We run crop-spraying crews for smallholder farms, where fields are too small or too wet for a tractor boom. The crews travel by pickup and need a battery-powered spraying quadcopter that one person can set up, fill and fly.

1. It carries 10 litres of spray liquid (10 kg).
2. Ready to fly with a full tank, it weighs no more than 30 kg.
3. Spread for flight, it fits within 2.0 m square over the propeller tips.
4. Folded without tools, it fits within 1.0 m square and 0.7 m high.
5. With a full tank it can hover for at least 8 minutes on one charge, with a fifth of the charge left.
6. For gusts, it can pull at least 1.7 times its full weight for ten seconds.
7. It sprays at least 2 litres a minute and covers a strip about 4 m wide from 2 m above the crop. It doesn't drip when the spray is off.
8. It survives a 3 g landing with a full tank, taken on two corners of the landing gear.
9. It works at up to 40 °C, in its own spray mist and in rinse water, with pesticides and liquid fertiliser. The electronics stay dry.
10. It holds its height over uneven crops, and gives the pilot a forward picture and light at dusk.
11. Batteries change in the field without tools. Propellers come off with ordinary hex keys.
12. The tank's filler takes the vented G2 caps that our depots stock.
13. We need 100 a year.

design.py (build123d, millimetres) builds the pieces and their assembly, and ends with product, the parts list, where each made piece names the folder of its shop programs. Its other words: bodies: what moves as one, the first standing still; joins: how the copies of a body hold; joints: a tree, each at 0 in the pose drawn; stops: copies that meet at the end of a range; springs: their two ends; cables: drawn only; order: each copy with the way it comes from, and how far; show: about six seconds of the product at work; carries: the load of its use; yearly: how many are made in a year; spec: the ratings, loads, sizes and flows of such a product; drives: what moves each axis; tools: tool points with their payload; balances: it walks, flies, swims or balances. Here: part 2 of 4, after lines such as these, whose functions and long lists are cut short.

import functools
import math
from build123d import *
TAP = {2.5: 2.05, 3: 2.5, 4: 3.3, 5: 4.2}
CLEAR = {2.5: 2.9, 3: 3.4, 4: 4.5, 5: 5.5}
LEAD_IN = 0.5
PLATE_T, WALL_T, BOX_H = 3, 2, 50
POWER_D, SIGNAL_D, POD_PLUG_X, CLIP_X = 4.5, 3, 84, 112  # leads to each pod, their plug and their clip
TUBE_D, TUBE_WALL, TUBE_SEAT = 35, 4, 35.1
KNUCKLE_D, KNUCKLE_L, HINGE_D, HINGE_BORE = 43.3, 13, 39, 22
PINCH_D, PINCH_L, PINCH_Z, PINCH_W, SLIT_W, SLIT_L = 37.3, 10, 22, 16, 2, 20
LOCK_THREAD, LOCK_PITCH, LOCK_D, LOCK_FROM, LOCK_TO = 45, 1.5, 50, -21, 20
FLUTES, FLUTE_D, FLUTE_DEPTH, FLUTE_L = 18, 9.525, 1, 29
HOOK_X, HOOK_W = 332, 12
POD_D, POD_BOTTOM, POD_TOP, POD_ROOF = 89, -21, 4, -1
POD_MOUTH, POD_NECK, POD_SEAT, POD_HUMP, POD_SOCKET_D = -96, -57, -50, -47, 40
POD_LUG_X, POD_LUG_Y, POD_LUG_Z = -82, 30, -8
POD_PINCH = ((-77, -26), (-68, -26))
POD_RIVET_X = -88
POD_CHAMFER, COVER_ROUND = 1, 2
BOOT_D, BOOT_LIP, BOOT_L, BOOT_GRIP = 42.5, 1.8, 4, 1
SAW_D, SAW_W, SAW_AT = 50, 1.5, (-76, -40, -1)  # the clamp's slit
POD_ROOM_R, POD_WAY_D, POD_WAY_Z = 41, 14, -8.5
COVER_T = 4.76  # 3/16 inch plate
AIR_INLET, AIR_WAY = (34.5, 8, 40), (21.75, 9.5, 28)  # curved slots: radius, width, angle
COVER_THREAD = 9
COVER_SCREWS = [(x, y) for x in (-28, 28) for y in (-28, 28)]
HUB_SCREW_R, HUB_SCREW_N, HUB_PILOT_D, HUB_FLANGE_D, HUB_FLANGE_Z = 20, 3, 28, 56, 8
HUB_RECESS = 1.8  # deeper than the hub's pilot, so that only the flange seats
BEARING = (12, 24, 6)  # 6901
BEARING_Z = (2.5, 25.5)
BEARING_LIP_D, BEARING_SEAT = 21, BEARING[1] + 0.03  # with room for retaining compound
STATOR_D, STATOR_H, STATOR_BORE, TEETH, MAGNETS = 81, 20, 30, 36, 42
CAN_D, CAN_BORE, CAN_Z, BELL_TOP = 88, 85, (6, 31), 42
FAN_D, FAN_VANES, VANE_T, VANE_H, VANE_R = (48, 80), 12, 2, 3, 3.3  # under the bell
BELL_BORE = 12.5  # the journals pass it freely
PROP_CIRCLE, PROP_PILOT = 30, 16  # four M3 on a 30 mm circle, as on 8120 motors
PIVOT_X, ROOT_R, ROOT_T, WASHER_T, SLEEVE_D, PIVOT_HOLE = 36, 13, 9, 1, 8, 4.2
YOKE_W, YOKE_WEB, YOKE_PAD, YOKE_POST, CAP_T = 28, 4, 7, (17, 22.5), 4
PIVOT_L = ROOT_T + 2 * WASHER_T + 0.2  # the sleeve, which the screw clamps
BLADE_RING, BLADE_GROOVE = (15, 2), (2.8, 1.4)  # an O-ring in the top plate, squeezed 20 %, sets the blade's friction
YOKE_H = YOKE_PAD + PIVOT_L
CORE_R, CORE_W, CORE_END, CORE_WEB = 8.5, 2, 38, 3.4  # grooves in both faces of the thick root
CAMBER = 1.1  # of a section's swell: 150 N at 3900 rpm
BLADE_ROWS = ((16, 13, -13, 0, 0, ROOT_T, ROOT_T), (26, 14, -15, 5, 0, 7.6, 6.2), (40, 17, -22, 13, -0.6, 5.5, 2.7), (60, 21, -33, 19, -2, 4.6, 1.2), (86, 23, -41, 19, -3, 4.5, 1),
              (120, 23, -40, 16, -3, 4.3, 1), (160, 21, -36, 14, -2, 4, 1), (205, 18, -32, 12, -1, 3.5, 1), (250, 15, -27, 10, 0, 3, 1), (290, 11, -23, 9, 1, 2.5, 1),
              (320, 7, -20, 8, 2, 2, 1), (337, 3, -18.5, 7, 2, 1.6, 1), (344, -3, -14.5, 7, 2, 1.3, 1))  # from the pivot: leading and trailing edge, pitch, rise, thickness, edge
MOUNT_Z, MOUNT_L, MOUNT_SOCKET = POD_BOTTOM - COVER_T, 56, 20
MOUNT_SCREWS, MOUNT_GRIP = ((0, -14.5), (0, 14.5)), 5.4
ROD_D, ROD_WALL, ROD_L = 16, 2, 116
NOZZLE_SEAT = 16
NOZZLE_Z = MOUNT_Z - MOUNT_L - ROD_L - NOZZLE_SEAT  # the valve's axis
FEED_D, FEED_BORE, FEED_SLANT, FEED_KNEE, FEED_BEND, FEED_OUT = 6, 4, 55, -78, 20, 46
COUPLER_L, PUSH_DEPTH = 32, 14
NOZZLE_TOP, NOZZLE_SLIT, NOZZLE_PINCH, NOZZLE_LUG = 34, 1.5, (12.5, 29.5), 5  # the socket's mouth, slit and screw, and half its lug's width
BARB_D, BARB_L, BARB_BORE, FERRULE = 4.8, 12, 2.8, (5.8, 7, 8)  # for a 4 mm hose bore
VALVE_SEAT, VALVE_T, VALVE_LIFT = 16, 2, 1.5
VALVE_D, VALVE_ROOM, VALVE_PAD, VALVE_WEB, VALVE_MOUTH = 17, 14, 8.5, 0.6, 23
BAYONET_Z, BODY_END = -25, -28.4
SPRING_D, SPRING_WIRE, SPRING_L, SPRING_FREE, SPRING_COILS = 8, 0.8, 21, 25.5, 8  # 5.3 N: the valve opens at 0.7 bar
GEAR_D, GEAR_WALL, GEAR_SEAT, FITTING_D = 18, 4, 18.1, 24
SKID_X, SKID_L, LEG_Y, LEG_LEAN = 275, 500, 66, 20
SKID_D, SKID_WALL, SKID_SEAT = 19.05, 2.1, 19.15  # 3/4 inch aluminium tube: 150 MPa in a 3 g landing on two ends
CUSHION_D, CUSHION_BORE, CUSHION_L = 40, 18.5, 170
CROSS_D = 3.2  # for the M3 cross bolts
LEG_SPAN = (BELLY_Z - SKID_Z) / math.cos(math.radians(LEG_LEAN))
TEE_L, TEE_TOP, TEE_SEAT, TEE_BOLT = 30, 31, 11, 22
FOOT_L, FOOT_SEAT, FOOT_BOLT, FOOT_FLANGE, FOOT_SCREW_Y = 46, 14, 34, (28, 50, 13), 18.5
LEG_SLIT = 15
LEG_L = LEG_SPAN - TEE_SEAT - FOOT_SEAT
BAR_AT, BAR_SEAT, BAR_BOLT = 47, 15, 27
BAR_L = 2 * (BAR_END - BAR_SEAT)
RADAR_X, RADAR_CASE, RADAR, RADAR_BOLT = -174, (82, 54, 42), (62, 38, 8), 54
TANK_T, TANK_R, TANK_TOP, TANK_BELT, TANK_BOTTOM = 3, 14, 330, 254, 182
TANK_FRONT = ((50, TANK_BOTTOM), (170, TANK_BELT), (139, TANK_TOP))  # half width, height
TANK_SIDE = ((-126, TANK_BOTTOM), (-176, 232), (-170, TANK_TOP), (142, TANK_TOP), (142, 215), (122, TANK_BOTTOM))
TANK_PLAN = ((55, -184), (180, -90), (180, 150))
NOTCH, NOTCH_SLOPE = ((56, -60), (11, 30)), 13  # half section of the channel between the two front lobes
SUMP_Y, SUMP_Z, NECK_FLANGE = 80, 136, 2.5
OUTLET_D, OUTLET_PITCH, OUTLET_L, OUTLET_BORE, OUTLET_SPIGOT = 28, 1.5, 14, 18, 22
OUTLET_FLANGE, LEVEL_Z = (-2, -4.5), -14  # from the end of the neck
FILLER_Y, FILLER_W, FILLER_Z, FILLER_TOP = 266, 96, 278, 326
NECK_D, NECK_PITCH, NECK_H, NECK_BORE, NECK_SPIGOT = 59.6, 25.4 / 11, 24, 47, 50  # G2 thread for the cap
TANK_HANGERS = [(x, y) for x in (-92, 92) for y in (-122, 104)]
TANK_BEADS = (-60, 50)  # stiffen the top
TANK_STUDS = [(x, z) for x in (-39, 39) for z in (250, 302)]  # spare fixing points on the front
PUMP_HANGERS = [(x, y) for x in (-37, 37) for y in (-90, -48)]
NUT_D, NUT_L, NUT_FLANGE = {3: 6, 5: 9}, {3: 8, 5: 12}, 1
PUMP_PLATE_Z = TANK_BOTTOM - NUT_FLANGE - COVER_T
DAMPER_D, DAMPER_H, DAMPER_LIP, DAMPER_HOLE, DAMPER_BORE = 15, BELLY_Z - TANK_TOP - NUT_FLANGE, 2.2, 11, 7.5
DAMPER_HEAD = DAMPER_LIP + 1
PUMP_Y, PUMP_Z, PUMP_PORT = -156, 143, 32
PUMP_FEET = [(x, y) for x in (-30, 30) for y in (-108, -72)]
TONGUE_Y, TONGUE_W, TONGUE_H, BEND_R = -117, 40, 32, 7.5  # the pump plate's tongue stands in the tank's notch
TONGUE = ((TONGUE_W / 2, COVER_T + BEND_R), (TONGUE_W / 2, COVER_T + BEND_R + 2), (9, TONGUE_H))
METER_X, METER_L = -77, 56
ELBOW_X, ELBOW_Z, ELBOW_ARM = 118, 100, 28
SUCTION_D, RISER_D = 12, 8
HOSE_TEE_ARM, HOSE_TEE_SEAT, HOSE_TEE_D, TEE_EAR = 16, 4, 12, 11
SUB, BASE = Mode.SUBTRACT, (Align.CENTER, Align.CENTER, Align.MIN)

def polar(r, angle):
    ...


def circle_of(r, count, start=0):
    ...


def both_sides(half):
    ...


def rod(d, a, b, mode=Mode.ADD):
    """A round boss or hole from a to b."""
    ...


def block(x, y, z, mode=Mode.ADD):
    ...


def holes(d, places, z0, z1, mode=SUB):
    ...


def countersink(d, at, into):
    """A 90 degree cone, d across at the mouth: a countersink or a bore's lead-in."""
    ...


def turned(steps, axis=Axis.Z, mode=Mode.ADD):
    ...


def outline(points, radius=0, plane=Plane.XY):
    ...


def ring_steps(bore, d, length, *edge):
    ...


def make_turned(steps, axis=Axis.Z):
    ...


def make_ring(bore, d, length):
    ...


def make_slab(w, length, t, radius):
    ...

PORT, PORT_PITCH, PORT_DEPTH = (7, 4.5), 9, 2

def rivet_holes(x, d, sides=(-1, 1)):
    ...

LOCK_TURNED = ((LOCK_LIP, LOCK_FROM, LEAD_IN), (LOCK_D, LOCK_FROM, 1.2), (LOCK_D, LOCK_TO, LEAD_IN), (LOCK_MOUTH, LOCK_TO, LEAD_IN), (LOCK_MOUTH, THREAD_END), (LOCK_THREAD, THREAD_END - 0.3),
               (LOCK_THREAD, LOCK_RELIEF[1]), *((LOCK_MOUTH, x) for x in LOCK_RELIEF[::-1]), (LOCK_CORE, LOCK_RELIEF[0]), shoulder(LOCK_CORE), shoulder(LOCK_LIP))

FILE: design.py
def make_lock_sleeve():
    """A union nut: its lip bears on the inner half's cone and its thread draws the outer half against the joint face."""
    with BuildPart() as part:
        turned(LOCK_TURNED, Axis.X)
        with BuildSketch(Plane.YZ.offset(LOCK_FROM)):
            with PolarLocations((LOCK_D + FLUTE_D) / 2 - FLUTE_DEPTH, FLUTES):
                Circle(FLUTE_D / 2)
        extrude(amount=FLUTE_L, mode=SUB)
    return part.part


def make_pinch_collar():
    with BuildPart() as part:
        with BuildSketch(Plane.YZ) as section:
            Circle(HINGE_D / 2 + 1)
            Rectangle(PINCH_W, PINCH_Z + 3, align=(Align.CENTER, Align.MIN))
            fillet(section.vertices().filter_by_position(Axis.Y, 10, 30), 1.7)
            Circle(PINCH_D / 2, mode=SUB)
            Rectangle(SLIT_W, 30, align=(Align.CENTER, Align.MIN), mode=SUB)
        extrude(amount=PINCH_L)
        rod(CLEAR[2.5], (PINCH_L / 2, 0, PINCH_Z), (PINCH_L / 2, PINCH_W / 2, PINCH_Z), SUB)
        rod(2.5, (PINCH_L / 2, 0, PINCH_Z), (PINCH_L / 2, -PINCH_W / 2, PINCH_Z), SUB)
    return part.part


def make_strap_hook():
    """On each rear stub: takes the strap that ties the folded arms and blades."""
    with BuildPart() as part:
        turned(ring_steps(TUBE_D + 0.3, 44, HOOK_W, LEAD_IN), Axis.X)
        hook = ((2, -20), (10, -20), (20, -29), (23, -42), (30, -42), (32, -30), (36, -30), (33, -46), (20, -46), (15, -31))
        extrude(outline(hook, 1.2, Plane.XZ), 5, both=True)
    return part.part


# ---------------------------------------------------------------- rotor pods
HUB_SCREWS = circle_of(HUB_SCREW_R, HUB_SCREW_N)
PROP_SCREWS = circle_of(PROP_CIRCLE / 2, 4, 45)
PHASE_X, PHASE_PITCH, PHASE_SLOT = 33.5, 9, 8  # the motor's leads pass the roof with their lugs on
PHASES = (-PHASE_PITCH, 0, PHASE_PITCH)
THERMAL_T = 1
ESC_X, ESC_W, ESC_Z = (-23, 17), 54, (POD_BOTTOM + 0.8 * THERMAL_T, -6)  # potted speed controller
ESC_SCREWS, ESC_EAR_Z = [(sum(ESC_X) / 2, y) for y in (-32, 32)], -9
TERMINAL_Z, TERMINAL_THREAD, ESC_PORT_Z = -13, 5.5, -9.3
SUPPLY_TERMINAL, PHASE_TERMINAL = (-14, 4.5), 8
TERMINALS = [*((PHASE_TERMINAL, y) for y in PHASES), *((SUPPLY_TERMINAL[0], s * SUPPLY_TERMINAL[1]) for s in (1, -1))]
RING_LUG_W, RING_LUG_T, RING_LUG_L, RING_LUG_BARREL = 6.6, 0.8, 10.5, 5.5


def air_slots(slot, count, start):
    """Curved slots round the rotor's axis."""
    r, w, angle = slot
    with BuildSketch() as slots:
        for k in range(count):
            middle = start + 360 * k / count
            SlotArc(Edge.make_three_point_arc(*(polar(r, middle + s * angle / 2) for s in (-1, 0, 1))), w)
    return slots.sketch


def air_ways():
    """Between the hub's screws, through the pod's roof and the hub's flange."""
    return air_slots(AIR_WAY, HUB_SCREW_N, 180 / HUB_SCREW_N)


def phase_slot(rim=0, z=0):
    with BuildSketch(Plane.XY.offset(z)) as slot:
        with Locations((PHASE_X, 0)):
            SlotCenterToCenter(2 * PHASE_PITCH, PHASE_SLOT + 2 * rim, rotation=90)
    return slot.sketch


def pod_section():
    """The socket with a lug on each side."""
    with BuildSketch(Plane.YZ.offset(POD_LUG_X)) as section:
        Circle(POD_SOCKET_D / 2 + 0.5)
        with Locations((0, (POD_TOP + POD_LUG_Z) / 2)):
            Rectangle(2 * POD_LUG_Y, POD_TOP - POD_LUG_Z)
        fillet(section.vertices().filter_by_position(Axis.X, -25, 25), 5)
    return section.sketch


def pod_room():
    """The dish, with a boss for each cover screw."""
    with BuildSketch(Plane.XY.offset(POD_BOTTOM)) as room:
        Circle(POD_ROOM_R)
        with Locations(*COVER_SCREWS):
            Circle(4.5, mode=SUB)
        fillet([v for v in room.vertices() if abs(v.Y) > 1 and abs(math.hypot(v.X, v.Y) - POD_ROOM_R) < 0.01], 5)
    return room.sketch


def make_pod_base():
    """A dish for the speed controller, with a slit socket that grips the arm."""
    with BuildPart() as part:
        with BuildSketch(Plane.XY.offset(POD_BOTTOM)):
            with BuildLine():
                x, y = polar(POD_D / 2, 106)
                ThreePointArc((x, y), (POD_D / 2, 0), (x, -y))
                Polyline((x, -y), (POD_NECK, -POD_LUG_Y), (POD_NECK, POD_LUG_Y), (x, y))
            make_face()
        extrude(amount=POD_TOP - POD_BOTTOM, dir=(0, 0, 1))
        extrude(pod_section(), POD_HUMP - POD_LUG_X)
        rim = part.edges().filter_by(Plane.XY).filter_by_position(Axis.Z, POD_TOP - 0.1, POD_TOP + 0.1)
        chamfer([e for e in rim if all(abs(v.Y) > POD_LUG_Y - 0.1 for v in e.vertices())], POD_CHAMFER)
        rod(POD_SOCKET_D, (POD_MOUTH, 0, 0), (POD_LUG_X, 0, 0))
        extrude(pod_room(), POD_ROOF - POD_BOTTOM, mode=SUB)
        rod(TUBE_SEAT, (POD_MOUTH, 0, 0), (POD_SEAT, 0, 0), SUB)
        countersink(TUBE_SEAT + 2 * LEAD_IN, (POD_MOUTH, 0, 0), (1, 0, 0))
        rod(POD_WAY_D, (POD_SEAT, 0, POD_WAY_Z), (-30, 0, POD_WAY_Z), SUB)
        with BuildSketch(Plane.XY.offset(SAW_AT[2])):
            with Locations((SAW_AT[0] - SAW_D / 2, SAW_AT[1])):
                SlotCenterToCenter(SAW_D, SAW_D)
        extrude(amount=SAW_W, mode=SUB)
        holes(CLEAR[3], POD_PINCH, SAW_AT[2], POD_TOP)
        holes(3, POD_PINCH, POD_LUG_Z, SAW_AT[2])
        holes(HUB_PILOT_D, [(0, 0)], POD_TOP - HUB_RECESS, POD_TOP)
        holes(BEARING_LIP_D, [(0, 0)], POD_ROOF, POD_TOP)
        extrude(phase_slot(), POD_TOP, both=True, mode=SUB)
        extrude(air_ways(), POD_TOP, both=True, mode=SUB)
        holes(3, HUB_SCREWS + ESC_SCREWS, POD_ROOF, POD_TOP)
        holes(3, COVER_SCREWS, POD_BOTTOM, POD_BOTTOM + COVER_THREAD)
        holes(TAP[3], COVER_SCREWS, POD_BOTTOM, POD_BOTTOM + COVER_THREAD + 1.3)
        rivet_holes(POD_RIVET_X, POD_SOCKET_D, (1,))
    return part.part


def make_pod_boot():
    """Covers the socket's mouth."""
    start, end = POD_MOUTH - BOOT_LIP, POD_MOUTH + BOOT_L
    lip, cuff = TUBE_D - BOOT_GRIP, POD_SOCKET_D - BOOT_GRIP
    return make_turned(((lip, start), (BOOT_D, start, 1), (BOOT_D, end, LEAD_IN), (cuff, end), (cuff, POD_MOUTH), (lip, POD_MOUTH)), Axis.X)


def make_pod_cover():
    """Closes the dish, lets the cooling air in and water out, cools the speed controller and carries the drop rod."""
    with BuildPart() as part:
        Cylinder(POD_D / 2, COVER_T, align=BASE)
        fillet(part.edges().sort_by(Axis.Z)[0], COVER_ROUND)
        holes(CLEAR[3], COVER_SCREWS, 0, COVER_T)
        holes(3, MOUNT_SCREWS, 0, COVER_T)
        extrude(air_slots(AIR_INLET, 2, 90), COVER_T, both=True, mode=SUB)
    return part.part


POWER_WAY, SIGNAL_WAY, POD_GROMMET_L = (3, -10.5), -5, 8  # where the leads pass the grommet


def make_speed_controller():
    """Hangs under the pod's roof. Its five screw terminals lie in wells that open downward, and are sealed with silicone once wired."""
    with BuildPart() as part:
        with BuildSketch(Plane.XY.offset(ESC_Z[0])):
            with Locations((sum(ESC_X) / 2, 0)):
                RectangleRounded(ESC_X[1] - ESC_X[0], ESC_W, 4)
        extrude(amount=ESC_Z[1] - ESC_Z[0])
        (x, near), (_, far) = ESC_SCREWS
        block((x - 3, x + 3), (near, far), (ESC_EAR_Z, ESC_Z[1]))
        holes(7, ESC_SCREWS, ESC_EAR_Z, POD_ROOF, Mode.ADD)
        holes(CLEAR[3], ESC_SCREWS, ESC_EAR_Z, POD_ROOF)
        with BuildSketch(Plane.XY.offset(ESC_Z[0])):
            with Locations(*[(x + math.copysign(10, x), y) for x, y in TERMINALS]):
                SlotCenterToCenter(20, RING_LUG_W + 0.8)
        extrude(amount=TERMINAL_Z - ESC_Z[0], mode=SUB)
        holes(3, TERMINALS, TERMINAL_Z, TERMINAL_Z + TERMINAL_THREAD)
        with Locations((ESC_X[0], 0, ESC_PORT_Z)):
            Box(2 * PORT_DEPTH, *PORT, mode=SUB)
    return part.part


def make_ring_lug():
    """Crimped on a 12 AWG lead, which leaves along +x; the face that makes contact is z = 0."""
    axis = -RING_LUG_BARREL / 2
    with BuildPart() as part:
        holes(RING_LUG_W, [(0, 0)], -RING_LUG_T, 0, Mode.ADD)
        block((0, 6), (-2, 2), (-RING_LUG_T, 0))
        rod(RING_LUG_BARREL - 0.1, (4.5, 0, axis), (RING_LUG_L, 0, axis))
        holes(3.2, [(0, 0)], -RING_LUG_T, 0)
    return part.part


def make_thermal_pad():
    with BuildPart() as part:
        with Locations((sum(ESC_X) / 2, 0)):
            add(make_slab(ESC_X[1] - ESC_X[0] - 2, ESC_W - 2, THERMAL_T, 3))
        holes(6, MOUNT_SCREWS, 0, THERMAL_T)
    return part.part


def make_pod_grommet():
    """Grips the three leads where they enter the dish. It is slit to each hole and closed round them; the slits are left out"""
    end = POD_SEAT + POD_GROMMET_L
    with BuildPart() as part:
        rod(POD_WAY_D + 0.2, (POD_SEAT, 0, POD_WAY_Z), (end, 0, POD_WAY_Z))
        for d, y, z in ((POWER_D, *POWER_WAY), (POWER_D, -POWER_WAY[0], POWER_WAY[1]), (SIGNAL_D, 0, SIGNAL_WAY)):
            rod(d, (POD_SEAT, y, z), (end, y, z), SUB)
    return part.part


def make_phase_grommet():
    """It is slit to each hole and closed round the motor's leads; the slits are left out"""
    with BuildPart() as part:
        extrude(phase_slot(0.1, POD_ROOF), POD_TOP - POD_ROOF)
        extrude(phase_slot(1, POD_ROOF), -0.8)
        holes(POWER_D, [(PHASE_X, y) for y in PHASES], POD_ROOF - 1, POD_TOP)
    return part.part


HUB_TOP = BEARING_Z[1] + BEARING[2]
HUB_TURNED = ((BEARING_SEAT, BEARING_Z[0], 0.3), (HUB_PILOT_D - 0.05, BEARING_Z[0], 0.3), (HUB_PILOT_D - 0.05, POD_TOP), (HUB_FLANGE_D, POD_TOP, 0.3), (HUB_FLANGE_D, HUB_FLANGE_Z, 0.3),
              (STATOR_BORE - 0.06, HUB_FLANGE_Z), (STATOR_BORE - 0.06, HUB_TOP + 1.5, LEAD_IN), (BEARING_LIP_D, HUB_TOP + 1.5), (BEARING_LIP_D, HUB_TOP), (BEARING_SEAT, HUB_TOP))
SHIM_T = 3
BELL_UNDER = HUB_TOP + SHIM_T
VANE_Z, BELL_RECESS = BELL_UNDER - VANE_H, 81
BELL_TURNED = ((BELL_BORE, BELL_UNDER, 0.3), (FAN_D[0], BELL_UNDER), (FAN_D[0], VANE_Z), (BELL_RECESS, VANE_Z), (BELL_RECESS, CAN_Z[1] - 2.5), (CAN_BORE - 0.06, CAN_Z[1] - 2.5, 0.3),
               (CAN_BORE - 0.06, CAN_Z[1]), (CAN_D, CAN_Z[1], 0.3), (CAN_D, 35.5), (CAN_D - 3, 37), (40, BELL_TOP), (BELL_BORE, BELL_TOP, LEAD_IN))
SHAFT_END, SHAFT_THREAD = BEARING_Z[0] + 0.3, 12
SHAFT_WAIST_D, SHAFT_WAIST = BEARING[0] - 0.3, (BEARING_Z[0] + BEARING[2] + 2, BEARING_Z[1] - 2)
JOURNALS = (BEARING[0] - 0.01, BEARING[0] + 0.01)  # the lower one slides, so that the upper bearing passes it; the retainer clamps both rings
SHAFT_TURNED = ((0, SHAFT_END), (JOURNALS[0], SHAFT_END, LEAD_IN), (JOURNALS[0], SHAFT_WAIST[0]), *((SHAFT_WAIST_D, z) for z in SHAFT_WAIST), (JOURNALS[0], SHAFT_WAIST[1]),
                (JOURNALS[1], BEARING_Z[1]), (JOURNALS[1], BELL_UNDER), (BELL_BORE + 0.04, BELL_UNDER + 0.5), (BELL_BORE + 0.04, BELL_TOP),
                (PROP_PILOT - 0.05, BELL_TOP), (PROP_PILOT - 0.05, BELL_TOP + 2.5, LEAD_IN), (0, BELL_TOP + 2.5))
BEARING_GAP = BEARING_Z[1] - BEARING_Z[0] - BEARING[2]
SPACER_COLLAR = (BEARING_GAP / 2 - 1, BEARING_GAP / 2 + 1)  # keeps the spacer in line with the bearings until the shaft is in
BEARING_SPACER_TURNED = ((BEARING[0] + 0.1, 0, 0.3), (15, 0), (15, SPACER_COLLAR[0]), *((BEARING[1] - 0.6, z) for z in SPACER_COLLAR), (15, SPACER_COLLAR[1]),
                         (15, BEARING_GAP), (BEARING[0] + 0.1, BEARING_GAP, 0.3))
SHIM_TURNED = ring_steps(BEARING[0] + 0.1, 15, SHIM_T)
RETAINER_T = 2
RETAINER_TURNED = ring_steps(CLEAR[5], 15, RETAINER_T)
BLADE_SLEEVE_TURNED = ring_steps(PIVOT_HOLE, SLEEVE_D - 0.2, PIVOT_L)


def make_stator_hub():
    with BuildPart() as part:
        turned(HUB_TURNED)
        holes(CLEAR[3], HUB_SCREWS, POD_TOP, HUB_FLANGE_Z)
        extrude(air_ways(), HUB_FLANGE_Z, both=True, mode=SUB)
    return part.part


def make_stator():
    """The lamination stack: hub ring, six spokes, back iron and teeth."""
    with BuildPart() as part:
        with BuildSketch():
            Circle(29)
            with PolarLocations(34, TEETH):
                Rectangle(11, 2.4)
            with PolarLocations(STATOR_D / 2 - 0.8, TEETH):
                Rectangle(1.4, 5)
            add(air_slots(AIR_WAY, 2 * HUB_SCREW_N, 0), mode=SUB)
            Circle(STATOR_BORE / 2, mode=SUB)
        extrude(amount=STATOR_H)
        countersink(STATOR_BORE + 2 * LEAD_IN, (0, 0, 0), (0, 0, 1))
    return part.part


def make_winding():
    """A coil on each tooth, joined by the phase ring under the stack."""
    with BuildPart() as part:
        with Locations((0, 0, STATOR_H / 2)):
            with PolarLocations(34.2, TEETH):
                Box(9, 4.9, STATOR_H + 5)
                Box(9, 2.4, STATOR_H, mode=SUB)
        turned(((59, -2.5), (63, -2.5), (63, -0.5), (59, -0.5)))
    return part.part


def make_magnet_ring():
    with BuildPart() as part:
        turned(((CAN_BORE, CAN_Z[0]), (CAN_D, CAN_Z[0], 0.4), (CAN_D, CAN_Z[1], 0.3), (CAN_BORE, CAN_Z[1], 0.4)))
        with BuildSketch(Plane.XY.offset(HUB_FLANGE_Z)):
            with PolarLocations(STATOR_D / 2 + 1.4, MAGNETS):
                Rectangle(2, 5)
        extrude(amount=STATOR_H)
    return part.part


def fan_pockets():
    with BuildSketch(Plane.XY.offset(VANE_Z)) as pockets:
        Circle(FAN_D[1] / 2)
        with PolarLocations(0, FAN_VANES):
            Rectangle(FAN_D[1], VANE_T, align=(Align.MIN, Align.CENTER), mode=SUB)
        fillet(pockets.vertices(), VANE_R)
    return pockets.sketch


def make_bell():
    """Its vanes draw air through cover, dish and stator, and drive it down past the coils and out under the can. It is balanced with can and shaft, by putty between the vanes."""
    with BuildPart() as part:
        turned(BELL_TURNED)
        extrude(fan_pockets(), VANE_H, mode=SUB)
        holes(3, PROP_SCREWS, BELL_UNDER, BELL_TOP)
    return part.part


def make_rotor_shaft():
    with BuildPart() as part:
        turned(SHAFT_TURNED)
        holes(5, [(0, 0)], SHAFT_END, SHAFT_END + SHAFT_THREAD)
        holes(TAP[5], [(0, 0)], SHAFT_END, SHAFT_END + SHAFT_THREAD + 2)
    return part.part


def make_bearing_spacer():
    return make_turned(BEARING_SPACER_TURNED)


def make_shim():
    return make_turned(SHIM_TURNED)


def make_retainer():
    return make_turned(RETAINER_TURNED)


# ---------------------------------------------------------------- propellers
PIVOTS = ((PIVOT_X, 0), (-PIVOT_X, 0))


def make_yoke():
    """Sits on the bell round the shaft's head; its posts carry the top plate and stop the folded blades."""
    with BuildPart() as part:
        with BuildSketch():
            SlotCenterToCenter(2 * PIVOT_X, YOKE_W)
        extrude(amount=YOKE_PAD)
        block((-YOKE_POST[1], YOKE_POST[1]), (-YOKE_W / 2, YOKE_W / 2), (0, YOKE_H))
        block((-YOKE_POST[0], YOKE_POST[0]), (-YOKE_W, YOKE_W), (YOKE_WEB, YOKE_H), SUB)
        with BuildSketch() as web:
            Circle(20)
            Rectangle(2 * PIVOT_X, YOKE_W)
            fillet(web.vertices().filter_by_position(Axis.X, -20, 20), 6)
        extrude(amount=YOKE_WEB)
        holes(PROP_PILOT, [(0, 0)], 0, YOKE_WEB)
        countersink(PROP_PILOT + 2 * LEAD_IN, (0, 0, 0), (0, 0, 1))
        holes(CLEAR[3], PROP_SCREWS, 0, YOKE_WEB)
        holes(4, PIVOTS, 0, YOKE_PAD)
    return part.part


def make_yoke_plate():
    with BuildPart() as part:
        with BuildSketch():
            SlotCenterToCenter(2 * PIVOT_X, YOKE_W)
        extrude(amount=CAP_T)
        chamfer(part.edges().group_by(Axis.Z)[-1], 1)
        with BuildSketch():
            SlotOverall(30, 10)
        extrude(amount=CAP_T, mode=SUB)
        with BuildSketch():
            with Locations(*PIVOTS):
                Circle((sum(BLADE_RING) + BLADE_GROOVE[0]) / 2)
                Circle((sum(BLADE_RING) - BLADE_GROOVE[0]) / 2, mode=SUB)
        extrude(amount=BLADE_GROOVE[1], mode=SUB)
        holes(PIVOT_HOLE, PIVOTS, 0, CAP_T)
        holes(CLEAR[3], PROP_SCREWS, 0, CAP_T)  # for the key, so that the propeller comes off whole
    return part.part


def make_blade_sleeve():
    return make_turned(BLADE_SLEEVE_TURNED)


def make_blade_washer():
    return make_ring(SLEEVE_D + 0.2, 2 * ROOT_R - 2, WASHER_T)


def blade_line(row, hand, side):
    """Points from the leading to the trailing edge, on the back (side 1), the camber line (0) or the face (-1)."""
    x, lead, trail, pitch, rise, thick, edge = row
    points = []
    for k in range(9):
        u = k / 8
        y, swell = lead + (trail - lead) * u, math.sin(math.pi * u * (1.5 - u / 2)) * (thick - edge)
        points.append(Vector(x, hand * y, rise + y * math.tan(math.radians(pitch)) + CAMBER * swell + side * (edge + swell) / 2))
    return points


def blade_section(row, hand):
    back, face = blade_line(row, hand, 1), blade_line(row, hand, -1)[::-1]
    return Wire([Edge.make_spline(back, parameters=list(range(9))), Edge.make_line(back[-1], face[0]), Edge.make_spline(face, parameters=list(range(9))), Edge.make_line(face[-1], back[0])])


def blade_form(rows, hand):
    """The round root and the span through these rows."""
    root = rows[0][-1]
    with BuildPart() as form:
        Cylinder(ROOT_R, root)
        block((0, rows[0][0]), (-ROOT_R, ROOT_R), (-root / 2, root / 2))
        add(Solid.make_loft([blade_section(row, hand) for row in rows]))
    return form.part


def root_cores(hand):
    """A groove round the eye and four along the neck, down to a web on the camber line."""
    with BuildPart() as cores:
        with BuildSketch():
            SlotArc(Edge.make_three_point_arc((0, CORE_R), (-CORE_R, 0), (0, -CORE_R)), CORE_W)
            for start, y in ((0, CORE_R), (CORE_R, CORE_R / 3), (CORE_R, -CORE_R / 3), (0, -CORE_R)):
                with Locations(((start + CORE_END) / 2, y)):
                    SlotCenterToCenter(CORE_END - start, CORE_W)
        extrude(amount=ROOT_T, both=True)
        add(blade_form([(*row, CORE_WEB, edge - thick + CORE_WEB) for *row, thick, edge in BLADE_ROWS[:3]], hand), mode=SUB)
    return cores.part


def make_blade(hand):
    """The pivot is the origin and the blade lies along +x. A rotor takes a pair that is matched within 8 g mm about its axis."""
    with BuildPart() as part:
        add(blade_form(BLADE_ROWS, hand))
        add(root_cores(hand), mode=SUB)
        holes(SLEEVE_D, [(0, 0)], -ROOT_T, ROOT_T)
    return part.part


def make_blade_ccw():
    return make_blade(1)


def make_blade_cw():
    return make_blade(-1)


# ---------------------------------------------------------------- drop rods and nozzles
FEED_WAY = Vector(-polar(1, FEED_SLANT)[1], 0, polar(1, FEED_SLANT)[0])


def swept(points, bend, d, bore=0):
    """A round section along straights and bends."""
    with BuildPart() as part:
        with BuildLine() as path:
            FilletPolyline(*points, radius=bend)
        with BuildSketch(Plane(points[0], z_dir=Vector(points[1]) - Vector(points[0]))):
            Circle(d / 2)
            if bore:
                Circle(bore / 2, mode=SUB)
        sweep(path=path.wire())
    return part.part


def make_rod_mount():
    """Hangs from z = 0; the feed hose enters its side and turns down into the rod."""
    knee, end = Vector(0, 0, FEED_KNEE - MOUNT_Z), -MOUNT_L - MOUNT_SOCKET
    seat = ROD_D + 0.3
    with BuildPart() as part:
        turned(((0, 0), (38, 0), (38, -6), (30, -11), (22, -11), (22, -MOUNT_L), (19.5, end), (seat, end, LEAD_IN), (seat, -MOUNT_L), (0, -MOUNT_L)))
        add(swept([knee + FEED_WAY * FEED_OUT, knee, (0, 0, end - 1)], FEED_BEND, FEED_D + 0.6), mode=SUB)
        holes(CLEAR[3], MOUNT_SCREWS, -12, 0)
        holes(6.4, MOUNT_SCREWS, -12, -MOUNT_GRIP)
    return part.part


def make_drop_rod():
    return make_ring(ROD_D - 2 * ROD_WALL, ROD_D, ROD_L)


def make_feed_hose():
    """From the coupler down the rod onto the nozzle body's barb; the knee is the origin."""
    return swept([FEED_WAY * FEED_OUT, (0, 0, 0), (0, 0, NOZZLE_Z + NOZZLE_TOP - FEED_KNEE)], FEED_BEND, FEED_D, FEED_BORE)


def push_port(hose, d, length, way):
    """One mouth of a push-in fitting, from the origin: barrel and release collar."""
    way = Vector(way)
    rod(d, (0, 0, 0), way * (length - 3))
    rod(hose + 2, (0, 0, 0), way * length)
    rod(d + 1, way * (length - 1.5), way * length)


def push_bore(hose, bore, length, way, depth=PUSH_DEPTH):
    way = Vector(way)
    rod(hose, way * (length - depth), way * length, SUB)
    rod(bore, way * -(bore / 2 - 0.5), way * length, SUB)


def make_coupler():
    with BuildPart() as part:
        for s in (1, -1):
            push_port(FEED_D, 12, COUPLER_L / 2, (0, 0, s))
        for s in (1, -1):
            push_bore(FEED_D, FEED_BORE, COUPLER_L / 2, (0, 0, s))
    return part.part


def make_nozzle_body():
    """Liquid comes down to a ring chamber, lifts the diaphragm off the middle seat, and leaves through the strainer. The barb stands above the socket, where pliers reach it."""
    tip, (x, z) = NOZZLE_TOP + BARB_L, NOZZLE_PINCH
    barbs = [(d, NOZZLE_TOP + k * BARB_L / 4) for k in (1, 2, 3) for d in (FEED_BORE, BARB_D)]
    with BuildPart() as part:
        turned(((0, BODY_END), (17, BODY_END, LEAD_IN), (17, -21), (21, -21), (21, -17), (17, -17), (17, 12), (24, 14), (24, 18), (22, 18), (22, NOZZLE_TOP, 1),
                (ROD_D + 0.1, NOZZLE_TOP, LEAD_IN), (ROD_D + 0.1, NOZZLE_SEAT), (7, NOZZLE_SEAT), (7, NOZZLE_TOP), (FEED_BORE, NOZZLE_TOP), *barbs, (FEED_BORE - 0.2, tip), (0, tip)))
        turned(((0, 0), (16, 0), (18, 9), (22, 11), (22, VALVE_MOUTH), (VALVE_D, VALVE_MOUTH), (VALVE_D, VALVE_SEAT), (VALVE_ROOM, VALVE_SEAT), (VALVE_ROOM, 13),
                (5.5, 13), (5.5, VALVE_SEAT), (0, VALVE_SEAT)), Axis.X)
        block((9, x + 3.5), (-NOZZLE_LUG, NOZZLE_LUG), (z - 3.5, z + 3.5))
        block((ROD_D / 2 - 1, x + 4), (-NOZZLE_SLIT / 2, NOZZLE_SLIT / 2), (20, NOZZLE_TOP), SUB)
        rod(CLEAR[3], (x, 0, z), (x, NOZZLE_LUG, z), SUB)
        rod(6, (x, NOZZLE_LUG, z), (x, ROD_D, z), SUB)
        rod(3, (x, 0, z), (x, -NOZZLE_LUG, z), SUB)
        rod(3, (0, -10, BAYONET_Z), (0, 10, BAYONET_Z))
        rod(BARB_BORE, (0, 0, 3.5), (0, 0, tip), SUB)
        rod(3, (0, 0, 5.3), (14, 0, 5.3), SUB)
        rod(3.6, (0, 0, 0), (VALVE_SEAT, 0, 0), SUB)
        rod(FEED_BORE, (0, 0, 2), (0, 0, -10), SUB)
        rod(11, (0, 0, -10), (0, 0, -30), SUB)
    return part.part


def make_valve_cap():
    """Screwed home, its spigot squeezes the diaphragm's rim by a fifth on the body's ledge."""
    end, rim = VALVE_SEAT + VALVE_T + SPRING_L, VALVE_SEAT + 0.8 * VALVE_T
    with BuildPart() as part:
        turned(((22, 15), (28, 15), (28, 27, 1), (17, 27), (15, end + 3, 1), (1.5, end + 3), (1.5, end), (9, end), (9, VALVE_MOUTH),
                (VALVE_ROOM, VALVE_MOUTH - 2), (VALVE_ROOM, rim), (VALVE_D - 0.2, rim), (VALVE_D - 0.2, VALVE_MOUTH), (22, VALVE_MOUTH)), Axis.X)
        with BuildSketch(Plane.YZ.offset(15)):
            with PolarLocations(14.5, 8):
                Rectangle(3, 3)
        extrude(amount=11)
    return part.part


def make_diaphragm_rim():
    """The rim, and the thin web that flexes."""
    back = VALVE_SEAT + VALVE_T
    return make_turned(((VALVE_ROOM, VALVE_SEAT), (VALVE_D, VALVE_SEAT), (VALVE_D, back), (VALVE_PAD, back), (VALVE_PAD, back - VALVE_WEB), (VALVE_ROOM, back - VALVE_WEB)), Axis.X)


def make_diaphragm():
    """The pad, with the stem that guides the spring and limits the lift."""
    back, end = VALVE_SEAT + VALVE_T, VALVE_SEAT + VALVE_T + SPRING_L - VALVE_LIFT
    return make_turned(((0, VALVE_SEAT), (VALVE_PAD, VALVE_SEAT), (VALVE_PAD, back), (6, back), (6, end, LEAD_IN), (0, end)), Axis.X)


def make_valve_spring():
    return make_ring(SPRING_D - 2 * SPRING_WIRE, SPRING_D, SPRING_L)


def make_strainer():
    """Its frame, without the mesh"""
    return make_turned(((6, -31.5), (15, -31.5), (15, -30), (8, -30), (8, -13, LEAD_IN), (6, -13)))


def make_fan_tip():
    with BuildPart() as part:
        turned(((5, -31.5), (15, -31.5), (15, -34), (12, -34), (12, -48, 2), (1, -48), (1, -45), (5, -43)))
        extrude(outline(((0, -46), (-0.8, -48), (0.8, -48)), 0, Plane.YZ), 8, both=True, mode=SUB)
    return part.part


def make_nozzle_cap():
    with BuildPart() as part:
        turned(((17.2, -21), (24, -21, LEAD_IN), (24, -35), (19, -43, 1), (12.2, -43), (12.2, -34), (17.2, -34),
                (17.2, BAYONET_Z - 1.8), (21, BAYONET_Z - 1.8), (21, BAYONET_Z + 1.1), (17.2, BAYONET_Z + 1.1)))
        rod(3, (0, -10.3, BAYONET_Z), (0, 10.3, BAYONET_Z), SUB)  # detents, into which the gasket draws the body's pins
        block((-10.3, 10.3), (-1.8, 1.8), (BAYONET_Z, -21), SUB)
        for s in (1, -1):
            extrude(outline(((s * 11.3, -22), (s * 15, -22), (s * 15, -34), (s * 10.2, -40))[::s], 1, Plane.XZ), 2, both=True)
    return part.part


# ---------------------------------------------------------------- landing gear
def cross_hole(z, d=FITTING_D):
    rod(CROSS_D, (-d, 0, z), (d, 0, z), SUB)


def make_gear_tube(length, bolts, d=GEAR_D, wall=GEAR_WALL):
    with BuildPart() as part:
        add(make_ring(d - 2 * wall, d, length))
        for z in bolts:
            cross_hole(z)
    return part.part


LEG = (LEG_L, (TEE_BOLT - TEE_SEAT, BAR_AT - TEE_SEAT, LEG_SPAN - FOOT_BOLT - TEE_SEAT))
SKID = (SKID_L, (SKID_L / 2 - LEG_Y, SKID_L / 2 + LEG_Y))
REAR_BAR = (BAR_L, (BAR_BOLT - BAR_SEAT, BAR_L - BAR_BOLT + BAR_SEAT))
FRONT_BAR = (BAR_L, (*REAR_BAR[1], BAR_L / 2 + RADAR_X + RADAR_BOLT))


def make_leg():
    return make_gear_tube(*LEG)


def make_skid():
    return make_gear_tube(*SKID, SKID_D, SKID_WALL)


def make_front_crossbar():
    return make_gear_tube(*FRONT_BAR)


def make_rear_crossbar():
    return make_gear_tube(*REAR_BAR)


def make_cushion():
    return make_ring(CUSHION_BORE, CUSHION_D, CUSHION_L)


def leg_seat(mouth, floor, bolt):
    """The bore for a leg along z, with a slit that its cross bolt draws shut."""
    way = math.copysign(1, floor - mouth)
    rod(GEAR_SEAT, (0, 0, mouth), (0, 0, floor), SUB)
    countersink(GEAR_SEAT + 2 * LEAD_IN, (0, 0, mouth), (0, 0, way))
    rod(CROSS_D, (0, -FITTING_D, bolt), (0, FITTING_D, bolt), SUB)
    with BuildSketch(Plane.YZ) as slit:
        with Locations((0, mouth)):
            SlotOverall(2 * LEG_SLIT, SLIT_W, rotation=90)
    extrude(slit.sketch, FITTING_D, mode=SUB)


def make_leg_socket():
    """The leg runs down -z; the slanted top lies against the bottom plate."""
    w, length, h = FOOT_FLANGE
    top = Plane.XY.rotated((0, LEG_LEAN, 0))
    with BuildPart() as part:
        with BuildSketch(Plane.XY.offset(-h)):
            RectangleRounded(w, length, 5)
        extrude(amount=2 * h)
        split(bisect_by=top, keep=Keep.BOTTOM)
        rod(FITTING_D, (0, 0, -h), (0, 0, -FOOT_L))
        leg_seat(-FOOT_L, -FOOT_SEAT, -FOOT_BOLT)
        for y in (-FOOT_SCREW_Y, FOOT_SCREW_Y):
            rod(5, (0, y, 0), Vector(0, y, 0) - top.z_dir * (h + 3), SUB)
    return part.part

def make_skid_tee():
    """The skid runs along y through the origin, the leg up z."""
    with BuildPart() as part:
        with BuildSketch(Plane.XZ):
            Circle(FITTING_D / 2)
            Rectangle(FITTING_D, FITTING_D / 2, align=(Align.CENTER, Align.MIN))
        extrude(amount=TEE_L / 2, both=True)
        rod(FITTING_D, (0, 0, FITTING_D / 2), (0, 0, TEE_TOP))
        rod(SKID_SEAT, (0, -TEE_L, 0), (0, TEE_L, 0), SUB)
        countersink(SKID_SEAT + 2 * LEAD_IN, (0, TEE_L / 2, 0), (0, -1, 0))
        leg_seat(TEE_TOP, TEE_SEAT, TEE_BOLT)
        cross_hole(0)
    return part.part


def make_crossbar_tee():
    """The leg runs along z through the origin; the crossbar leaves it level."""
    way = Vector(-polar(1, LEG_LEAN)[0], 0, polar(1, LEG_LEAN)[1])
    with BuildPart() as part:
        turned(((0, -16), (FITTING_D, -16, 1), (FITTING_D, 23, 1), (0, 23)))
        rod(FITTING_D - 1, (0, 0, 0), way * 18)
        rod(FITTING_D, way * 18, way * 38)
        rod(GEAR_D + 0.2, (0, 0, -20), (0, 0, 25), SUB)
        countersink(GEAR_D + 0.2 + 2 * LEAD_IN, (0, 0, -16), (0, 0, 1))
        rod(GEAR_D + 0.2, way * BAR_SEAT, way * 38, SUB)
        countersink(GEAR_D + 0.2 + 2 * LEAD_IN, way * 38, -way)
        for at in (Vector(0, 0, 0), way * BAR_BOLT):
            rod(CLEAR[3], at - (0, FITTING_D, 0), at + (0, FITTING_D, 0), SUB)
    return part.part


def make_radar_housing():
    """A ribbed case on the crossbar, which runs along x; the radar looks down from its pocket."""
    length, w, h = RADAR_CASE
    with BuildPart() as part:
        with BuildSketch(Plane.YZ):
            with Locations((0, -3)):
                RectangleRounded(w - 5, h - 2, 7)
            with Locations((0, -13), (0, -3), (0, 7)):
                SlotOverall(w + 2, 4)
            with Locations((-13, 8), (0, 8), (13, 8)):
                SlotOverall(20, 4, rotation=90)
            Circle(GEAR_D / 2 + 0.1, mode=SUB)
            with Locations((-16, 1), (16, 1)):
                RectangleRounded(8, 18, 3, mode=SUB)
        extrude(amount=length / 2, both=True)
        with Locations((0, 0, -2 - h / 2)):
            Box(RADAR[0] + 0.4, RADAR[1] + 0.4, RADAR[2], align=BASE, mode=SUB)
    return part.part


def make_radar_clamp():
    """Bolted through the crossbar; two prongs enter the housing and keep it level."""
    start = RADAR_CASE[0] / 2
    with BuildPart() as part:
        turned(((0, start), (FITTING_D, start), (FITTING_D, start + 30, 2), (0, start + 30)), Axis.X)
        with BuildSketch(Plane.YZ.offset(start)):
            RectangleRounded(44, 26, 8)
        extrude(amount=3)
        with BuildSketch(Plane.YZ.offset(start)):
            with Locations((-16, 1), (16, 1)):
                RectangleRounded(7.7, 17.7, 2.9)
        extrude(amount=-10)
        rod(GEAR_D + 0.2, (start, 0, 0), (start + 30, 0, 0), SUB)
        rod(CLEAR[3], (RADAR_BOLT, -FITTING_D, 0), (RADAR_BOLT, FITTING_D, 0), SUB)
    return part.part


# ---------------------------------------------------------------- tank and pump
def grown(points, by, plane):
    with BuildSketch(plane) as shape:
        add(outline(points))
        if by:
            offset(amount=by, kind=Kind.INTERSECTION)
    return shape.sketch


@functools.cache
def tank_form(inset):
    """The tank's outside, or with the wall as inset its room."""
    with BuildPart() as form:
        extrude(grown(both_sides(TANK_FRONT), -inset, Plane.XZ), 300, both=True)
        extrude(grown(TANK_SIDE, -inset, Plane.YZ), 300, both=True, mode=Mode.INTERSECT)
        extrude(grown(both_sides(TANK_PLAN), -inset, Plane.XY), 400, both=True, mode=Mode.INTERSECT)
        fillet(form.edges(), TANK_R - inset)
        with BuildSketch(Plane((0, *TANK_SIDE[0]), x_dir=(-1, 0, 0), z_dir=(0, *polar(1, -NOTCH_SLOPE)))) as notch:
            Polygon(both_sides([(x + 0.6 * inset, z + inset) for x, z in NOTCH]), align=None)
            fillet(notch.vertices().group_by(Axis.Y)[-1], 6 + inset)
        extrude(amount=165, both=True, mode=SUB)
        fillet(form.edges(Select.NEW), 6.5 - inset)
        for y in TANK_BEADS:
            rod(28 + 2 * inset, (-200, y, TANK_TOP + 10), (200, y, TANK_TOP + 10), SUB)
        with BuildPart() as filler:
            with BuildSketch(Plane.XY.offset(FILLER_Z + inset)):
                with Locations((0, FILLER_Y - 80)):
                    SlotCenterToCenter(160, FILLER_W - 2 * inset, rotation=90)
            extrude(amount=FILLER_TOP - FILLER_Z - 2 * inset)
            fillet(filler.edges().filter_by(Plane.XY), TANK_R - inset)
        fillet(form.edges(Select.NEW), 3 + inset)
        with Locations((0, SUMP_Y, SUMP_Z + OUTLET_L + inset)):
            Cone(22 - 0.7 * inset, 38 - 0.7 * inset, 40, align=BASE)
        fillet(form.edges(Select.NEW), 2 + inset)
        fillet(form.edges().sort_by(Axis.Z)[0], 6.5 - inset)
    return form.part


def tank_face(k, x, z):
    """The plane of the tank's front (k = 1) or chin (k = 0) at that place, looking outward."""
    (y0, z0), (y1, z1) = TANK_SIDE[k], TANK_SIDE[k + 1]
    return Plane((x, y0 + (y1 - y0) * (z - z0) / (z1 - z0), z), x_dir=(1, 0, 0), z_dir=(0, z0 - z1, y1 - y0))


SPARE_NUTS = [tank_face(1, x, z) for x, z in TANK_STUDS] + [tank_face(0, x, z) for x in (-38, 38) for z in (194, 222)]
TANK_NUTS = [Plane((x, y, TANK_TOP)) for x, y in TANK_HANGERS] + [Plane((x, y, TANK_BOTTOM), x_dir=(1, 0, 0), z_dir=(0, 0, -1)) for x, y in PUMP_HANGERS]
INSERTS = [(5, face) for face in TANK_NUTS] + [(3, face) for face in SPARE_NUTS]


@functools.cache
def insert_boss(m, cover):
    """An insert's room, or with the wall as cover the dome that closes over it inside the tank."""
    with BuildPart() as boss:
        d = NUT_D[m] + 2 * cover
        rod(d, (0, 0, -cover / 2), (0, 0, -NUT_L[m] - cover))
        if cover:
            fillet(boss.edges().sort_by(Axis.Z)[0], cover)
            turned(((0, 1 - cover), (d + 3, 1 - cover), (d, -0.5 - cover), (0, -0.5 - cover)))
    return boss.part


def make_tank():
    """The wall is unbroken but for its two mouths."""
    with BuildPart() as part:
        add(tank_form(0))
        add(tank_form(TANK_T), mode=SUB)
        add([face.location * insert_boss(m, TANK_T) for m, face in INSERTS])
        add([face.location * insert_boss(m, 0) for m, face in INSERTS], mode=SUB)
        holes(NECK_SPIGOT, [(0, FILLER_Y)], FILLER_TOP - 5, FILLER_TOP)
        holes(OUTLET_SPIGOT, [(0, SUMP_Y)], SUMP_Z, SUMP_Z + OUTLET_L + 5)
    return part.part


def neck_steps(d, pitch, h, bore, spigot):
    """A threaded neck that is spin-welded to the tank; its flange lies on z = 0."""
    return (bore, -TANK_T), (spigot, -TANK_T, LEAD_IN), (spigot, 0), (d + 6, 0), (d + 6, NECK_FLANGE, LEAD_IN), (d, NECK_FLANGE), (d, h, pitch / 3), (bore, h)


FILLER_NECK = (NECK_D, NECK_PITCH, NECK_H, NECK_BORE, NECK_SPIGOT)
SUMP_NECK = (OUTLET_D, OUTLET_PITCH, OUTLET_L, OUTLET_BORE, OUTLET_SPIGOT)
SCREEN_SEAT = 51  # sinks the screen's rim, so that the gasket seals on the neck itself
FILLER_NECK_TURNED = (*neck_steps(*FILLER_NECK)[:-1], (SCREEN_SEAT, NECK_H), (SCREEN_SEAT, NECK_H - 1), (NECK_BORE, NECK_H - 1))
SUMP_NECK_TURNED = neck_steps(*SUMP_NECK)


def make_filler_neck():
    return make_turned(FILLER_NECK_TURNED)


def make_sump_neck():
    return make_turned(SUMP_NECK_TURNED)


def make_tank_nut(m):
    """A blind insert; its flange lies on z = 0. Its diamond knurl, 0.5 larger across, is left out"""
    d, deep = NUT_D[m], NUT_L[m]
    return make_turned(((m, NUT_FLANGE), (m + 5, NUT_FLANGE), (m + 5, 0), (d, 0), (d, -deep), (0, -deep), (0, 1 - deep), (m, 1 - deep)))


def make_damper_bush():
    """Lines a hole in the bottom plate or the pump's foot, whose inner face is z = 0."""
    return make_turned(((DAMPER_BORE, -PLATE_T), (DAMPER_HOLE, -PLATE_T), (DAMPER_HOLE, 0), (DAMPER_D, 0), (DAMPER_D, DAMPER_LIP + 0.3), (DAMPER_BORE, DAMPER_LIP + 0.3)))


def make_damper_sleeve():
    """The screw clamps this sleeve, not the rubber."""
    end = -PLATE_T - DAMPER_H
    return make_turned(((CLEAR[5], end), (DAMPER_BORE, end, 0.3), (DAMPER_BORE, DAMPER_LIP), (DAMPER_D, DAMPER_LIP), (DAMPER_D, DAMPER_HEAD), (CLEAR[5], DAMPER_HEAD)))


def make_filler_cap():
    """Vented G2 cap; z = 0 is the top of the neck."""
    with BuildPart() as part:
        turned(((NECK_D, -16), (67, -16), (67, 6, 1.5), (14, 6), (14, 10, 1), (2, 10), (2, 2), (NECK_D, 2)))
        holes(4, circle_of(33.5, 12), -16, 4, Mode.ADD)
    return part.part


def make_fill_screen():
    """Its frame, without the mesh in the windows"""
    with BuildPart() as part:
        turned(((44, 0), (SCREEN_SEAT - 0.5, 0), (SCREEN_SEAT - 0.5, -1), (46, -1), (40, -55), (0, -55), (0, -54), (38, -54)))
        with Locations((0, 0, -32)):
            with PolarLocations(21, 6):
                Box(10, 14, 36, mode=SUB)
    return part.part


def make_tank_outlet():
    """Flange with filter thimble, low-liquid sensor and elbow, which is aimed before its nut is tightened; z = 0 is the end of the sump's neck."""
    drop = ELBOW_Z - SUMP_Z
    with BuildPart() as part:
        turned((*((OUTLET_D - 2, z) for z in OUTLET_FLANGE), (16, OUTLET_FLANGE[1]), (16, drop - 9, 2), (0, drop - 9), (0, 24), (14, 24), (14, OUTLET_FLANGE[0])))
        rod(17, (0, 0, drop), (ELBOW_ARM, 0, drop))
        rod(8, (0, 0, LEVEL_Z), (20, 0, LEVEL_Z))
        rod(9, (0, 0, drop - 4.5), (0, 0, 23), SUB)
        rod(8, (0, 0, drop), (ELBOW_ARM, 0, drop), SUB)
        rod(SUCTION_D, (ELBOW_ARM - PUSH_DEPTH, 0, drop), (ELBOW_ARM, 0, drop), SUB)
        with Locations((0, 0, 12)):
            Box(16, 4, 18, mode=SUB)
            Box(4, 16, 18, mode=SUB)
    return part.part


def make_outlet_nut():
    lip = OUTLET_FLANGE[1]
    with BuildPart() as part:
        turned(((OUTLET_D, 9), (34, 9), (34, lip - 3, 1), (16.4, lip - 3), (16.4, lip), (OUTLET_D, lip)))
        holes(3, circle_of(17, 8), lip - 2, 9, Mode.ADD)
    return part.part


def make_pump_plate():
    with BuildPart() as part:
        extrude(outline(both_sides(((48, TONGUE_Y + 1), (48, -38))), 5), COVER_T, dir=(0, 0, 1))
        with BuildSketch():
            with Locations((0, -74)):
                RectangleRounded(36, 50, 8)
        extrude(amount=COVER_T, mode=SUB)
        block((-TONGUE_W / 2, TONGUE_W / 2), (TONGUE_Y, TONGUE_Y + 2), (0, COVER_T))
        revolve(part.faces().sort_by(Axis.Y)[0], Axis((0, TONGUE_Y, COVER_T + BEND_R), (-1, 0, 0)), 90)
        extrude(outline(both_sides(TONGUE), 0, Plane.XZ.offset(BEND_R - TONGUE_Y)), COVER_T, dir=(0, -1, 0))
        holes(CLEAR[5], PUMP_HANGERS, 0, COVER_T)
        holes(5, PUMP_FEET, 0, COVER_T)
    return part.part


PUMP_FOOT = PUMP_PLATE_Z - DAMPER_H - PUMP_Z


def make_pump():
    """Head, crank case, motor and feet; the origin lies between the ports and the shaft runs along +y."""
    with BuildPart() as part:
        with BuildSketch(Plane.XZ.offset(16)):
            RectangleRounded(42, 40, 6)
        extrude(amount=-22)
        with BuildSketch(Plane.XZ.offset(-6)):
            RectangleRounded(48, 48, 7)
        extrude(amount=-30)
        rod(44, (0, 36, 0), (0, 104, 0))
        rod(14, (0, -19, 0), (0, -16, 0))
        rod(18, (-PUMP_PORT, -4, 0), (PUMP_PORT, -4, 0))
        block((-12, 12), (30, 90), (16, PUMP_FOOT))
        with BuildSketch(Plane.XY.offset(PUMP_FOOT)):
            with Locations(*[(0, y - PUMP_Y) for x, y in PUMP_FEET[:2]]):
                SlotOverall(78, 18)
        extrude(amount=-PLATE_T)
        holes(DAMPER_HOLE, [(x, y - PUMP_Y) for x, y in PUMP_FEET], PUMP_FOOT - PLATE_T, PUMP_FOOT)
        rod(SUCTION_D, (PUMP_PORT - PUSH_DEPTH, -4, 0), (PUMP_PORT, -4, 0), SUB)
        rod(SUCTION_D, (PUSH_DEPTH - PUMP_PORT, -4, 0), (-PUMP_PORT, -4, 0), SUB)
        rod(8, (-PUMP_PORT, -4, 0), (PUMP_PORT, -4, 0), SUB)
        rod(6.06, (0, 14, 0), (0, 104, 0), SUB)
        rod(25, (0, 44, 0), (0, 96, 0), SUB)
        rod(22, (0, 18, 0), (0, 30, 0), SUB)
    return part.part


PUMP_HEAD_SCREWS = [(x, -16, z) for x, z in circle_of(21, 4, 45)] + [(0, -19, 0)]  # the middle one sets the bypass


def make_pump_head_screw():
    """Only its head"""
    with BuildPart() as part:
        turned(((0, 0), (5.5, 0), (5.5, 2, 0.8), (0, 2)))
        hex_socket(2, 2, 1.2)
    return part.part


def make_pump_rotor():
    """Shaft, magnet and the eccentric that works the diaphragm"""
    with BuildPart() as part:
        rod(6, (0, 14.1, 0), (0, 103, 0))
        rod(24, (0, 44.1, 0), (0, 95.9, 0))
        rod(16, (1.5, 20, 0), (1.5, 28, 0))
    return part.part


def make_flow_meter():
    with BuildPart() as part:
        push_port(SUCTION_D, 18, METER_L / 2, (1, 0, 0))
        push_port(RISER_D, 18, METER_L / 2, (-1, 0, 0))
        rod(13, (12, 0, -5), (12, 0, -26))
        push_bore(SUCTION_D, 6, METER_L / 2, (1, 0, 0))
        push_bore(RISER_D, 6, METER_L / 2, (-1, 0, 0))
    return part.part


def make_elbow():
    with BuildPart() as part:
        Box(19, 19, 19)
        fillet(part.edges(), 4)
        for way in ((-1, 0, 0), (0, 1, 0)):
            push_port(SUCTION_D, 18, ELBOW_ARM, way)
        for way, bore in (((-1, 0, 0), 8), ((0, 1, 0), 8.5)):
            push_bore(SUCTION_D, bore, ELBOW_ARM, way)
    return part.part


PORT_Y = PUMP_Y - 4


def make_suction_hose():
    """From the sump's elbow forward to the elbow at the pump."""
    return swept([(ELBOW_ARM - PUSH_DEPTH, SUMP_Y, ELBOW_Z), (58, SUMP_Y, ELBOW_Z), (ELBOW_X, PORT_Y + 60, PUMP_Z), (ELBOW_X, PORT_Y + ELBOW_ARM - PUSH_DEPTH, PUMP_Z)], 36, SUCTION_D, 8)


def make_hose_tee(first):
    """The run lies along y, the branch along -x; an ear takes the screw. first: the hose at -y."""
    ports = (((0, 1, 0), FEED_D, 4.4), ((0, -1, 0), first, 4.4), ((-1, 0, 0), FEED_D, FEED_BORE))
    with BuildPart() as part:
        Box(HOSE_TEE_D + 2, HOSE_TEE_D + 2, HOSE_TEE_D + 2)
        for way, hose, bore in ports:
            push_port(hose, HOSE_TEE_D, HOSE_TEE_ARM, way)
        block((6, TEE_EAR + 4), (-5, 5), (3, 7))
        holes(CLEAR[3], [(TEE_EAR, 0)], 0, 7)
        for way, hose, bore in ports:
            push_bore(hose, bore, HOSE_TEE_ARM, way, HOSE_TEE_ARM - HOSE_TEE_SEAT)
    return part.part


TIE_AT, TIE_L = 250, 28


def make_hose_wrap():
    """White tape that holds the riser and the leads to the front left leg."""
    with BuildPart() as part:
        with BuildSketch():
            with Locations((0, -7)):
                SlotCenterToCenter(14, GEAR_D + 2, rotation=90)
                SlotCenterToCenter(14, GEAR_D, rotation=90, mode=SUB)
        extrude(amount=TIE_L / 2, both=True)
    return part.part


# ---------------------------------------------------------------- standard parts
CAP_HEADS = {2.5: (4.5, 2), 3: (5.5, 2.5), 4: (7, 3), 5: (8.5, 4)}  # head, key
BUTTON_HEADS = {3: (5.7, 1.65, 2), 4: (7.6, 2.2, 2.5), 5: (9.5, 2.75, 3)}  # head, height, key


def hex_socket(key, top, depth):
    with BuildSketch(Plane.XY.offset(top)) as hexagon:
        RegularPolygon(key / 2, 6, major_radius=False)
    extrude(hexagon.sketch, -depth, mode=SUB)


@functools.cache
def make_cap_screw(m, length):
    head, key = CAP_HEADS[m]
    with BuildPart() as part:
        turned(((0, -length), (m, -length, 0.12 * m), (m, 0), (head, 0), (head, m, 0.1 * m), (0, m)))
        hex_socket(key, m, 0.55 * m)
    return part.part
